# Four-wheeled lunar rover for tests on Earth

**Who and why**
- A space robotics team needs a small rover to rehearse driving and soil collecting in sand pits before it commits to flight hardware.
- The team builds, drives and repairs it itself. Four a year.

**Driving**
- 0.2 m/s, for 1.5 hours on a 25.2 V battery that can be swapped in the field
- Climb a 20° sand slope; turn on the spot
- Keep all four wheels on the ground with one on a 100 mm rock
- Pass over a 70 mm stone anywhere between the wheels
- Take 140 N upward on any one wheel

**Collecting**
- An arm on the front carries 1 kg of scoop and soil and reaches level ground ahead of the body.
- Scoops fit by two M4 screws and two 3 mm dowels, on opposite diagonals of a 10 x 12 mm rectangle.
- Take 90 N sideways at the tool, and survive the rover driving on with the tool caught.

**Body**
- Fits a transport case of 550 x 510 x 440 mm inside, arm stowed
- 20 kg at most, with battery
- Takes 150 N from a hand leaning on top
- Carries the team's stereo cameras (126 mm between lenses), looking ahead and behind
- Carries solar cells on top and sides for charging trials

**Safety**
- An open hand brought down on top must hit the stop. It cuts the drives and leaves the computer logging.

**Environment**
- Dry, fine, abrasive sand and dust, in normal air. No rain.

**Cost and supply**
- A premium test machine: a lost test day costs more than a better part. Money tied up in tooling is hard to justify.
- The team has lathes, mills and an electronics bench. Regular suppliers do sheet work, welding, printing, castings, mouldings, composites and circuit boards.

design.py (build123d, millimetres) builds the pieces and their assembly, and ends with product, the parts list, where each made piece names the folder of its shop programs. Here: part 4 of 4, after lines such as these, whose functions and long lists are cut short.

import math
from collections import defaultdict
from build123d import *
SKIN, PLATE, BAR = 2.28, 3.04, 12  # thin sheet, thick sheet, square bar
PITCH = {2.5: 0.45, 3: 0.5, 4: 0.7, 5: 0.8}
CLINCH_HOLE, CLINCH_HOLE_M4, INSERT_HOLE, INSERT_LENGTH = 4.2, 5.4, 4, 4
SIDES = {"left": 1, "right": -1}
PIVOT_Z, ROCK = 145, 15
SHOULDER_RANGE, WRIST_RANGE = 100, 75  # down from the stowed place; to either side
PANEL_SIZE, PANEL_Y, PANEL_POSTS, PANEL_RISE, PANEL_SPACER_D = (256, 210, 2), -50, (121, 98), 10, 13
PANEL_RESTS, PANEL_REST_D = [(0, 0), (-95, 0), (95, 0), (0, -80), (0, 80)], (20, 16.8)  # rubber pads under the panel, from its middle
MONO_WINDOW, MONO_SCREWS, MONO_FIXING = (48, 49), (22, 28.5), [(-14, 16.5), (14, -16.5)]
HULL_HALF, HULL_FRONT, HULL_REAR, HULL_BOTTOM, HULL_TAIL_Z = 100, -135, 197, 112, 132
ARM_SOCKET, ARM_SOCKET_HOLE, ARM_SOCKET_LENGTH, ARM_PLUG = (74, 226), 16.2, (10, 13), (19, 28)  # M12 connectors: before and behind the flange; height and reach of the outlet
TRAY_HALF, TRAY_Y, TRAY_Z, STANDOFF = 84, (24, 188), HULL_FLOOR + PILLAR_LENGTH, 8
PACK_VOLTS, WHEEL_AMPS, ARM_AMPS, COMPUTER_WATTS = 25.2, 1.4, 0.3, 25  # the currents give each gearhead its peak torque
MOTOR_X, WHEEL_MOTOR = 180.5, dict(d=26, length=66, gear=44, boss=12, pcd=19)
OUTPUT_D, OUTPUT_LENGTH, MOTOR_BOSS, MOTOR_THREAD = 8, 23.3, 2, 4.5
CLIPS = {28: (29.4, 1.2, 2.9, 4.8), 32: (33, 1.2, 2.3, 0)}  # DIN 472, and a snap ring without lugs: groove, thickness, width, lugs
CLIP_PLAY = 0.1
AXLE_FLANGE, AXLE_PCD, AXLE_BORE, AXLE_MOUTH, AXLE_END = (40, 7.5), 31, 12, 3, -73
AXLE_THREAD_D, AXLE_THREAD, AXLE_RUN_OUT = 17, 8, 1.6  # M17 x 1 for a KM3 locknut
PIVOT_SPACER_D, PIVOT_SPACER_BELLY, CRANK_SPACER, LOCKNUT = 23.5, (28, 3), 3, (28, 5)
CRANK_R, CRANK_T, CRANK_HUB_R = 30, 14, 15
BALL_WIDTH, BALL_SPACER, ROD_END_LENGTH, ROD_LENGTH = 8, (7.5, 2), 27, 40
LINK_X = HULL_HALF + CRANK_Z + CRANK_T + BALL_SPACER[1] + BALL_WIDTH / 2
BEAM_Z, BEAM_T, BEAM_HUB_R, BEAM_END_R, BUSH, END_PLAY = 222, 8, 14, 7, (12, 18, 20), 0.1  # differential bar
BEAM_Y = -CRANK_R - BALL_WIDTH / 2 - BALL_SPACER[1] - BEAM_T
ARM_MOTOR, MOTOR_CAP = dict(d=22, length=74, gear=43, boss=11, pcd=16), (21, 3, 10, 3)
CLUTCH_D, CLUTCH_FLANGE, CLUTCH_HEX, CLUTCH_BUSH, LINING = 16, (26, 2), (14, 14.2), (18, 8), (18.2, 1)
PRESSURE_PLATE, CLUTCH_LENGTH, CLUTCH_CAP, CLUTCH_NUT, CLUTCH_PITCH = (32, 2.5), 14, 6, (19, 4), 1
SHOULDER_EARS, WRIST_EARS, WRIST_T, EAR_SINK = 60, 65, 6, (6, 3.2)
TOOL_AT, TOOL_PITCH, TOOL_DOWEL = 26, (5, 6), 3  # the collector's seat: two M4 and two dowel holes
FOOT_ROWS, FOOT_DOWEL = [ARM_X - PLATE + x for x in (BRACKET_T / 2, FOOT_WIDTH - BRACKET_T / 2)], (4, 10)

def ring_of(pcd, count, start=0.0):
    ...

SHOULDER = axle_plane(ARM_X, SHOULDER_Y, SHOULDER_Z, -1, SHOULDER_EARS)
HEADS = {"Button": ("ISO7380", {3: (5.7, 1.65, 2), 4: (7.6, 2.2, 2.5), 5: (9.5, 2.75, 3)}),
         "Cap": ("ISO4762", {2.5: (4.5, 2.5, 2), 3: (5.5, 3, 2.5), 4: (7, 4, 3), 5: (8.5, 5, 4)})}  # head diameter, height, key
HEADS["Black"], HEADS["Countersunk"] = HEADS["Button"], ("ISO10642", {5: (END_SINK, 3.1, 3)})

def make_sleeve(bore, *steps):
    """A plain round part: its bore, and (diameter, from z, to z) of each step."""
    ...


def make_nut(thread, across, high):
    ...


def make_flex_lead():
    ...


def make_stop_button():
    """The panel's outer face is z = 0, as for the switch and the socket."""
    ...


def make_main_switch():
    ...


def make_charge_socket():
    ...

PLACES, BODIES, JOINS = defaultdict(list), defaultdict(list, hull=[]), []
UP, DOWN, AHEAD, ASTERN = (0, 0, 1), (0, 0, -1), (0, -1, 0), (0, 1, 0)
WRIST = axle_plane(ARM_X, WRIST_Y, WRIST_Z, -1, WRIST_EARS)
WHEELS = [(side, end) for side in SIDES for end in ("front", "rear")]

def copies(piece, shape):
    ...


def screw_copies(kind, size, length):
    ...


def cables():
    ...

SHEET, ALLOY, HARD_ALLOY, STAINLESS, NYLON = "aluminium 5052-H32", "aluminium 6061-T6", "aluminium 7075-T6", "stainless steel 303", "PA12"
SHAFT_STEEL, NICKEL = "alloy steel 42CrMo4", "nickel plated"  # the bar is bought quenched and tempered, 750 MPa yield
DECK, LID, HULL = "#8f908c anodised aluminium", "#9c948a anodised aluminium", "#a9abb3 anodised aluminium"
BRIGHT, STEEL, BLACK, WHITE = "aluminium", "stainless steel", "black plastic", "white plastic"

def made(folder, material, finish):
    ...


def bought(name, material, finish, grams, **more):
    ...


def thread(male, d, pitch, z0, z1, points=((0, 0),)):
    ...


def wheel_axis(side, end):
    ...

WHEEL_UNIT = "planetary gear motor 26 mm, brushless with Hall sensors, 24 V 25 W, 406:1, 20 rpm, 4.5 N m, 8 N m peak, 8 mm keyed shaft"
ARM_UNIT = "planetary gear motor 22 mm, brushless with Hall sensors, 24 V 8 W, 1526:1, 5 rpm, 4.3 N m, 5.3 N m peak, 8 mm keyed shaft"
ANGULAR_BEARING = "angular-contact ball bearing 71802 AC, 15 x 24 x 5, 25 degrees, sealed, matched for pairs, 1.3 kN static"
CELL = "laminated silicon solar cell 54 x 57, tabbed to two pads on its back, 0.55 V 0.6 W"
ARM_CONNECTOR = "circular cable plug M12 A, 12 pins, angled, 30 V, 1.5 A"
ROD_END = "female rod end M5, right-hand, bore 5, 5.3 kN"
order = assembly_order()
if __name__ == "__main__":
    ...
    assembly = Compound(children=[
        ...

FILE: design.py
        *copies("Flex lead", make_flex_lead()),  # Flex lead
        *copies("Stop button", make_stop_button()),  # Stop button
        *copies("Stop button nut", make_nut(16, 20, 4)),  # Stop button nut
        *copies("Main switch", make_main_switch()),  # Main switch
        *copies("Switch nut", make_nut(12, 14, 2.5)),  # Switch nut
        *copies("Charge socket", make_charge_socket()),  # Charge socket
        *copies("Socket nut", make_nut(8, 11, 2)),  # Socket nut
        *copies("Clinch nut", make_sleeve(3, (CLINCH_HOLE, -0.9, 0), (6.3, 0, 1.5))),  # Clinch nut
        *copies("Clinch nut M4", make_sleeve(4, (CLINCH_HOLE_M4, -0.9, 0), (7.9, 0, 2))),  # Clinch nut M4
        *copies("Standoff", make_sleeve(3, (CLINCH_HOLE, 0, STANDOFF))),  # Standoff
        *copies("Insert", make_sleeve(3, (INSERT_HOLE, -INSERT_LENGTH, 0))),  # Insert
        *copies("Large washer M5", make_sleeve(5.3, (15, 0, 1))),  # Large washer M5
        *screw_copies("Button", 3, 6),  # Button screw M3x6
        *screw_copies("Button", 3, 8),  # Button screw M3x8
        *screw_copies("Button", 3, 10),  # Button screw M3x10
        *screw_copies("Button", 3, 12),  # Button screw M3x12
        *screw_copies("Black", 3, 10),  # Black screw M3x10
        *screw_copies("Button", 4, 8),  # Button screw M4x8
        *screw_copies("Button", 4, 10),  # Button screw M4x10
        *screw_copies("Button", 4, 12),  # Button screw M4x12
        *screw_copies("Button", 5, 10),  # Button screw M5x10
        *screw_copies("Cap", 2.5, 6),  # Cap screw M2.5x6
        *screw_copies("Cap", 2.5, 8),  # Cap screw M2.5x8
        *screw_copies("Cap", 2.5, 20),  # Cap screw M2.5x20
        *screw_copies("Cap", 3, 6),  # Cap screw M3x6
        *screw_copies("Cap", 3, 8),  # Cap screw M3x8
        *screw_copies("Cap", 3, 12),  # Cap screw M3x12
        *screw_copies("Cap", 3, 16),  # Cap screw M3x16
        *screw_copies("Cap", 4, 12),  # Cap screw M4x12
        *screw_copies("Cap", 4, 16),  # Cap screw M4x16
        *screw_copies("Cap", 5, 16),  # Cap screw M5x16
        *screw_copies("Cap", 5, 20),  # Cap screw M5x20
        *screw_copies("Countersunk", 5, 12),  # Countersunk screw M5x12
        *screw_copies("Countersunk", 5, 20),  # Countersunk screw M5x20
    ])

    product = {
        "name": "ELO2 four-wheeled lunar rover prototype",
        "yearly": 4,
        "pieces": {
            "Hull tub": made("hull_tub", SHEET, HULL),
            "Bulkhead": made("bulkhead", SHEET, HULL),
            "Floor plug": made("floor_plug", "rubber EPDM", "black rubber"),
            "Hood plug": made("hood_plug", "rubber EPDM", "black rubber"),
            "Chin plug": made("chin_plug", "rubber EPDM", "black rubber"),
            "Chin seal": made("chin_seal", "foam", "black foam"),
            "Deck bearer": made("deck_bearer", SHEET, BRIGHT),
            "Hull rear wall": made("hull_rear_wall", SHEET, HULL),
            "Hull rail": made("hull_rail", ALLOY, BRIGHT),
            "Stop rail": made("stop_rail", ALLOY, BRIGHT),
            "Battery cradle": made("battery_cradle", NYLON, BLACK),
            "Battery keeper": made("battery_keeper", NYLON, BLACK),
            "Tray pillar": made("tray_pillar", ALLOY, BRIGHT),
            "Battery pad": made("battery_pad", "foam", "black foam"),
            "Board tray": made("board_tray", SHEET, BRIGHT),
            "Drive board": made("drive_board", "FR4", "green plastic"),
            "Power board": made("power_board", "FR4", "green plastic"),
            "Deck floor": made("deck_floor", SHEET, DECK),
            "Deck hatch": made("deck_hatch", SHEET, BRIGHT),
            "Bay hood": made("bay_hood", SHEET, DECK),
            "Left side plate": made("left_side_plate", SHEET, DECK),
            "Right side plate": made("right_side_plate", SHEET, DECK),
            "Nose plate": made("nose_plate", SHEET, DECK),
            "Tail plate": made("tail_plate", SHEET, DECK),
            "Lid": made("lid", SHEET, LID),
            "Control well": made("control_well", NYLON, "yellow plastic"),
            "Solar wing": made("solar_wing", SHEET, HULL),
            "Top rail": made("top_rail", ALLOY, BRIGHT),
            "Bottom rail": made("bottom_rail", ALLOY, BRIGHT),
            "Quarter rail": made("quarter_rail", ALLOY, BRIGHT),
            "Nose rail": made("nose_rail", ALLOY, BRIGHT),
            "Tail rail": made("tail_rail", ALLOY, BRIGHT),
            "Nose post": made("nose_post", ALLOY, BRIGHT),
            "Badge plate": made("badge_plate", SHEET, DECK),
            "Vent filter": made("vent_filter", "felt", "white felt"),
            "Stereo bezel": made("stereo_bezel", NYLON, BLACK),
            "Camera bezel": made("camera_bezel", NYLON, BLACK),
            "Lens ring": made("lens_ring", NYLON, WHITE),
            "Panel spacer": made("panel_spacer", NYLON, WHITE),
            "Flex holder": made("flex_holder", NYLON, BLACK),
            "Antenna foot": made("antenna_foot", NYLON, BLACK),
            "Wheel": made("wheel", NYLON, WHITE),
            "Wheel cap": made("wheel_cap", SHEET, BRIGHT),
            "Wheel hub": made("wheel_hub", HARD_ALLOY, BRIGHT),
            "Wheel shaft": made("wheel_shaft", SHAFT_STEEL, NICKEL),
            "Seal sleeve": made("seal_sleeve", SHAFT_STEEL, NICKEL),
            "End washer": made("end_washer", SHAFT_STEEL, NICKEL),
            "Drive housing": made("drive_housing", ALLOY, BRIGHT),
            "Drive cap": made("drive_cap", SHEET, "#17181a anodised aluminium"),
            "Rocker": made("rocker", ALLOY, BRIGHT),
            "Channel strip": made("channel_strip", "rubber EPDM", "black rubber"),
            "Pivot housing": made("pivot_housing", ALLOY, BRIGHT),
            "Pivot axle": {**made("pivot_axle", STAINLESS, STEEL), "threads": thread(True, AXLE_THREAD_D, 1, AXLE_END, AXLE_END + AXLE_THREAD)},
            "Pivot spacer": made("pivot_spacer", ALLOY, BRIGHT),
            "Housing spacer": made("housing_spacer", ALLOY, BRIGHT),
            "Crank spacer": made("crank_spacer", ALLOY, BRIGHT),
            "Ball spacer": made("ball_spacer", STAINLESS, STEEL),
            "Arm spacer": made("arm_spacer", SHAFT_STEEL, NICKEL),
            "Magnet spacer": made("magnet_spacer", STAINLESS, STEEL),
            "Ring spacer": made("ring_spacer", STAINLESS, STEEL),
            "Crank": made("crank", HARD_ALLOY, BRIGHT),
            "Differential bar": made("differential_bar", HARD_ALLOY, BRIGHT),
            "Bar post": made("bar_post", SHAFT_STEEL, NICKEL),
            "Arm housing": made("arm_housing", ALLOY, BRIGHT),
            "Shoulder housing": made("shoulder_housing", ALLOY, BRIGHT),
            "Clutch hub": made("clutch_hub", STAINLESS, STEEL),
            "Pressure plate": made("pressure_plate", STAINLESS, STEEL),
            "Clutch cap": {**made("clutch_cap", SHAFT_STEEL, NICKEL), "threads": thread(True, CLUTCH_D, CLUTCH_PITCH, 0, CLUTCH_CAP)},
            "Arm shaft": made("arm_shaft", SHAFT_STEEL, NICKEL),
            "Arm link": made("arm_link", ALLOY, BRIGHT),
            "Wrist plate": made("wrist_plate", ALLOY, BRIGHT),
            "Shoulder bracket": made("shoulder_bracket", ALLOY, BRIGHT),
            "Wheel motor": bought(WHEEL_UNIT, "steel", STEEL, 185, threads=thread(False, 2.5, PITCH[2.5], 0, -MOTOR_THREAD, ring_of(WHEEL_MOTOR["pcd"], 4, 45))),
            "Wheel motor output": bought(WHEEL_UNIT, "steel", STEEL, 5),
            "Arm motor": bought(ARM_UNIT, "stainless steel", STEEL, 160, threads=thread(False, 2.5, PITCH[2.5], 0, -MOTOR_THREAD, ring_of(ARM_MOTOR["pcd"], 4, 45))),
            "Arm motor cap": bought(ARM_UNIT, "PA6", BLACK, 4),
            "Arm motor output": bought(ARM_UNIT, "steel", STEEL, 5),
            **{f"{name} bearing {ring} ring": {"bought": f"BEARING {number}"} for name, number in (("Wheel", 6902), ("Pivot", 6804)) for ring in ("outer", "inner")},
            **{f"Arm bearing {ring} ring": bought(ANGULAR_BEARING, "bearing steel", "bright steel", grams) for ring, grams in (("outer", 4.4), ("inner", 2.6))},
            **{f"{name} circlip": bought(f"{kind} {d} x {CLIPS[d][1]}, groove {CLIPS[d][0]} x {CLIPS[d][1] + CLIP_PLAY:g}", "spring steel", "blackened spring steel", grams, flexible=True)
               for name, kind, d, grams in (("Wheel", "bore circlip DIN 472", 28, 1.8), ("Pivot", "flat wire snap ring for bores SB", 32, 1.9))},
            "Wheel seal": bought("rotary shaft seal 18 x 28 x 5, type A, nbr", "rubber", "black rubber", 4),
            "Pivot seal": bought("rotary shaft seal 22 x 32 x 5, type A, nbr", "rubber", "black rubber", 4.5),
            "Arm seal": bought("rotary shaft seal 18 x 24 x 3, type G, nbr", "rubber", "black rubber", 1),
            "Lead bush": bought("nylon spacer bush 4 x 2.2 x 12", "PA6", BLACK, 0.1),
            "Clutch bush": bought("wrapped composite bush 16 x 18 x 8", "steel", "tinned", 3),
            "Clutch lining": bought("friction washer 26 x 18.2 x 1, organic clutch lining, dry friction 0.35", "phenolic laminate", "dark grey plastic", 0.5),
            "Disc spring": bought("disc spring DIN 2093 C, 31.5 x 16.3 x 0.8, 1.85 high when free, 690 N", "stainless spring steel 301", STEEL, 3.6),
            "Clutch nut": bought("thin nut M16 x 1, hexagon 19, 4 thick", "stainless steel", STEEL, 3.5, threads=thread(False, CLUTCH_D, CLUTCH_PITCH, 0, CLUTCH_NUT[1])),
            "Link magnet": bought("ring magnet 31 x 27 x 2.5, magnetised across, neodymium", "neodymium", NICKEL, 3.4),
            "Angle magnet": bought("ring magnet 21 x 17.5 x 4, magnetised across, neodymium", "neodymium", NICKEL, 3.2),
            "Angle sensor": bought("absolute magnetic angle sensor, side-shaft, potted, with lead, 5 V 15 mA, 0.5 to 4.5 V out", "PA6", BLACK, 1),
            "Stop pin": bought("hardened dowel pin 5 m6 x 16, steel, ISO 8734", "hardened steel, 60 HRC", "ground steel", 2.47),
            "Foot dowel": {"bought": f"ISO2338 {FOOT_DOWEL[0]}x{FOOT_DOWEL[1]}"},
            "Locknut": bought("bearing locknut KM3, M17 x 1", "steel", "zinc steel", 13, threads=thread(False, AXLE_THREAD_D, 1, 0, LOCKNUT[1])),
            "Rod end": bought(ROD_END, "zinc steel", "zinc steel", 12.2, threads=thread(False, 5, PITCH[5], -ROD_END_LENGTH, 11 - ROD_END_LENGTH)),
            "Rod end ball": bought(ROD_END, "bearing steel", "chrome", 3.8),
            "Link rod": {"bought": f"ROD M5x{ROD_LENGTH}"},
            "Jam nut": {"bought": "ISO4035 M5"},
            "Bar bush": bought("sintered bronze bush 12 x 18 x 20", "sintered bronze SINT-A50, oil-soaked", "bronze", 19),
            "Rocker buffer": bought("polyurethane buffer pad 16 x 12 x 3, 95 Shore A", "TPU", "black rubber", 0.7),
            "Wing grommet": bought("push-in rubber grommet, 6 hole, 4 bore, 2.3 panel", "rubber", "black rubber", 0.1),
            "Arm socket": bought("circular connector M12 A, 12 pins, panel, rear mount, 30 V, 1.5 A", "brass", NICKEL, 20,
                                 threads=thread(True, 16, 1.5, 0, ARM_SOCKET_LENGTH[0]) + thread(False, 12, 1, 1, ARM_SOCKET_LENGTH[0])),
            "Arm socket nut": bought("panel nut M16 x 1.5", "brass", NICKEL, 2.8, threads=thread(False, 16, 1.5, 0, 3)),
            "Arm plug": bought(ARM_CONNECTOR, "PA6", "grey plastic", 7),
            "Arm plug ring": bought(ARM_CONNECTOR, "brass", NICKEL, 13, threads=thread(True, 12, 1, -8.5, 0)),
            "Large grommet": bought("push-in rubber grommet, 20 hole, 15 bore, 3 panel", "rubber", "black rubber", 2.2),
            "Lead tie": bought("cable tie 2.5 x 100, nylon, 80 N", "PA6", WHITE, 0.2, flexible=True),
            "Battery": bought("lithium-ion battery pack 7S4P 25.2 V 10 Ah, 20 A, cased, with protection board and thermistor", "PVC", "blue plastic", 1650),
            "Battery strap": bought("hook-and-loop battery strap 20 x 550 with pull loop", "fabric", "black fabric", 8, flexible=True),
            "Stereo camera": bought("USB stereo camera, 126 mm baseline, 5 V 2 W", "aluminium", BLACK, 160),
            "Camera": bought("USB camera 38 x 42, 5 V 1 W", "aluminium", BLACK, 50, threads=thread(False, 3, PITCH[3], 0, -6, MONO_FIXING)),

            "Computer": bought("vision computer on carrier board with heat sink, 9 to 36 V in, 15 W, and 10 W for USB", "aluminium", "black anodised aluminium", 380),
            "Radio": bought("USB mesh radio module 2.4 GHz, two antenna ports, 5 V 3 W", "FR4", "tinned", 55),
            "Solar charger": bought("MPPT boost solar charger module, three inputs, 29.4 V 1 A", "FR4", "tinned", 70),
            "Inertial unit": bought("USB inertial measurement unit, 5 V 0.3 W", "FR4", "red anodised aluminium", 15),
            "Antenna": bought("inverted-F blade antenna 2.4 GHz 32 x 20, for a metal ground plane, with ground tab and coaxial lead", "FR4", BLACK, 3),
            "Solar cell": bought(CELL, "glass", "#12172a plastic", 12),
            "Cell ribbon": bought(CELL, "copper", "tinned", 0.15),
            "Cell link": bought("tinned copper tabbing ribbon 2 x 0.2, 39 long", "copper", "tinned", 0.14),
            "Row link": bought("tinned copper tabbing ribbon 2 x 0.2, 65 long", "copper", "tinned", 0.23),
            "Top panel": bought("solar panel 256 x 210, 12 V 9 W, glassless: cells under ETFE film on a 1.5 aluminium back", SHEET, "#0c1014 plastic", 260),
            "Panel rest": {"bought": f"FOOT {PANEL_REST_D[0]}x{PANEL_RISE}"},
            "Panel washer": {"bought": "NYLON M3"},
            "Flex lead": bought("polyimide flex lead 15 mm, 2 A", "copper", "#b8431f plastic", 1, flexible=True),
            "Stop button": bought("emergency stop button 16 mm, 30 mm head, 4.5 mm travel, twist release, 2 NC", "PA6", "red plastic", 16, threads=thread(True, 16, 1, -9.5, -0.5)),
            "Stop button nut": bought("panel nut M16 x 1", "PA6", "grey plastic", 1.5, threads=thread(False, 16, 1, 0, 4)),
            "Main switch": bought("toggle switch M12, on-off, SPST, 15 A 30 V DC", "brass", "nickel plated", 26, threads=thread(True, 12, 1, -PLATE, 9)),
            "Switch nut": bought("panel nut M12 x 1", "brass", "nickel plated", 1.2, threads=thread(False, 12, 1, 0, 2.5)),
            "Charge socket": {"bought": "JACK 5.5x2.1"},
            "Socket nut": bought("panel nut M8 x 1", "brass", "nickel plated", 0.9, threads=thread(False, 8, 1, 0, 2)),
            "Clinch nut": {"bought": "CLINCH M3"},
            "Clinch nut M4": {"bought": "CLINCH M4"},
            "Standoff": {"bought": f"STANDOFF M3x{STANDOFF}"},
            "Insert": {"bought": f"INSERT M3x{INSERT_LENGTH}"},
            "Large washer M5": bought("large washer ISO7093 M5, 15 x 1, stainless", "stainless steel", STEEL, 1.2),
            **{name: {"bought": f"{HEADS[name.split()[0]][0]} {name.split()[2]}", "material": "stainless steel 304", "finish": "blackened steel" if "Black" in name else STEEL}
               for name in PLACES if " screw " in name},
            "Countersunk screw M5x20": {"bought": "ISO10642 M5x20", "material": "alloy steel, class 10.9", "finish": "blackened steel"},  # the shoulder's end screw
        },
        "bodies": dict(BODIES),
        "joins": JOINS,
        # The differential and the links have no range of their own: the loops hold the bar within 8.3 degrees each way.
        "joints": [
            *[{"name": f"{side} rocker", "type": "hinge", "on": "hull", "moves": f"{side} rocker", "at": [s * HULL_HALF, 0, PIVOT_Z], "axis": [1, 0, 0], "range": [-ROCK, ROCK], "lifted": True}
              for side, s in SIDES.items()],
            {"name": "differential", "type": "hinge", "on": "hull", "moves": "differential bar", "at": [0, BEAM_Y, BEAM_Z], "axis": [0, 1, 0]},
            *[{"name": f"{side} link", "type": "ball", "on": f"{side} rocker", "moves": f"{side} link", "at": [s * LINK_X, -CRANK_R, PIVOT_Z], "axis": [0, 0, 1]} for side, s in SIDES.items()],
            *[{"name": f"{end} {side} wheel", "type": "hinge", "on": f"{side} rocker", "moves": f"{end} {side} wheel", **wheel_axis(side, end)} for side, end in WHEELS],
            {"name": "shoulder", "type": "hinge", "on": "hull", "moves": "arm link", "at": list(SHOULDER.origin), "axis": [1, 0, 0], "range": [0, SHOULDER_RANGE]},
            {"name": "wrist", "type": "hinge", "on": "arm link", "moves": "wrist", "at": list(WRIST.origin), "axis": [1, 0, 0], "range": [-WRIST_RANGE, WRIST_RANGE]},
        ],
        "loops": [{"between": [f"{side} link", "differential bar"], "type": "ball", "at": [s * LINK_X, -CRANK_R, BEAM_Z], "axis": [0, 1, 0]} for side, s in SIDES.items()],
        "stops": [
            *[{"joint": f"{side} rocker", "at": at, "between": [f"Crank-{k + 1}", f"Rocker buffer-{3 - 2 * k + (at < 0)}"]} for k, side in enumerate(SIDES) for at in (-ROCK, ROCK)],
            *[{"joint": "shoulder", "at": at, "between": ["Stop pin-1", "Shoulder housing-1"]} for at in (0, SHOULDER_RANGE)],
            *[{"joint": "wrist", "at": at, "between": ["Stop pin-2", "Arm housing-1"]} for at in (-WRIST_RANGE, WRIST_RANGE)],
        ],
        "drives": [
            *[{"joint": f"{end} {side} wheel", "by": [f"Wheel motor-{k}", f"Wheel motor output-{k}"], "rated": 4.5, "peak": 8, "speed": 120} for k, (side, end) in enumerate(WHEELS, 1)],
            {"joint": "shoulder", "by": ["Arm motor-1", "Arm motor output-1"], "rated": 4.3, "peak": 5.3, "speed": 15},
            {"joint": "wrist", "by": ["Arm motor output-2", "Arm motor-2"], "rated": 4.3, "peak": 5.3, "speed": 30},
        ],
        # The payload is a 0.5 kg scoop with 0.5 kg of soil in it
        "tools": [{"on": "Wrist plate-1", "at": list(WRIST.from_local_coords((-TOOL_AT, 0, PLATE - WRIST_T))), "payload_kg": 1}],
        "rolls": {"along": list(AHEAD), "wheels": [[f"{end} {side} wheel", f"Wheel-{k}"] for k, (side, end) in enumerate(WHEELS, 1)]},
        "cables": cables(),
        "order": order,
        "show": [
            {"move": {"roll": 260}, "seconds": 1.6},
            {"move": {"shoulder": 88, "wrist": -60}, "seconds": 1.3},
            {"move": {"wrist": 60}, "seconds": 0.8},
            {"move": {"shoulder": 0, "wrist": 0}, "seconds": 1.1},
            {"move": {"left rocker": 10}, "seconds": 0.5},
            {"move": {"left rocker": -10}, "seconds": 0.7},
            {"move": {"left rocker": 0, "roll": 0}, "seconds": 1.2},
        ],
        "spec": {"grams": 18000, "volts": PACK_VOLTS, "run_hours": 1.5, "size": [460, 492, 395],
                 "loads": [{"joint": "left rocker", "newton_metres": 20}, {"joint": "front left wheel", "newton_metres": 8}, {"joint": "shoulder", "newton_metres": 5.3},
                           {"on": "Wrist plate-1", "newtons": 90, "way": [1, 0, 0]}, {"on": "Lid-1", "newtons": 150, "way": list(DOWN)},
                           {"on": "Top panel-1", "newtons": 150, "way": list(DOWN)}]},
    }
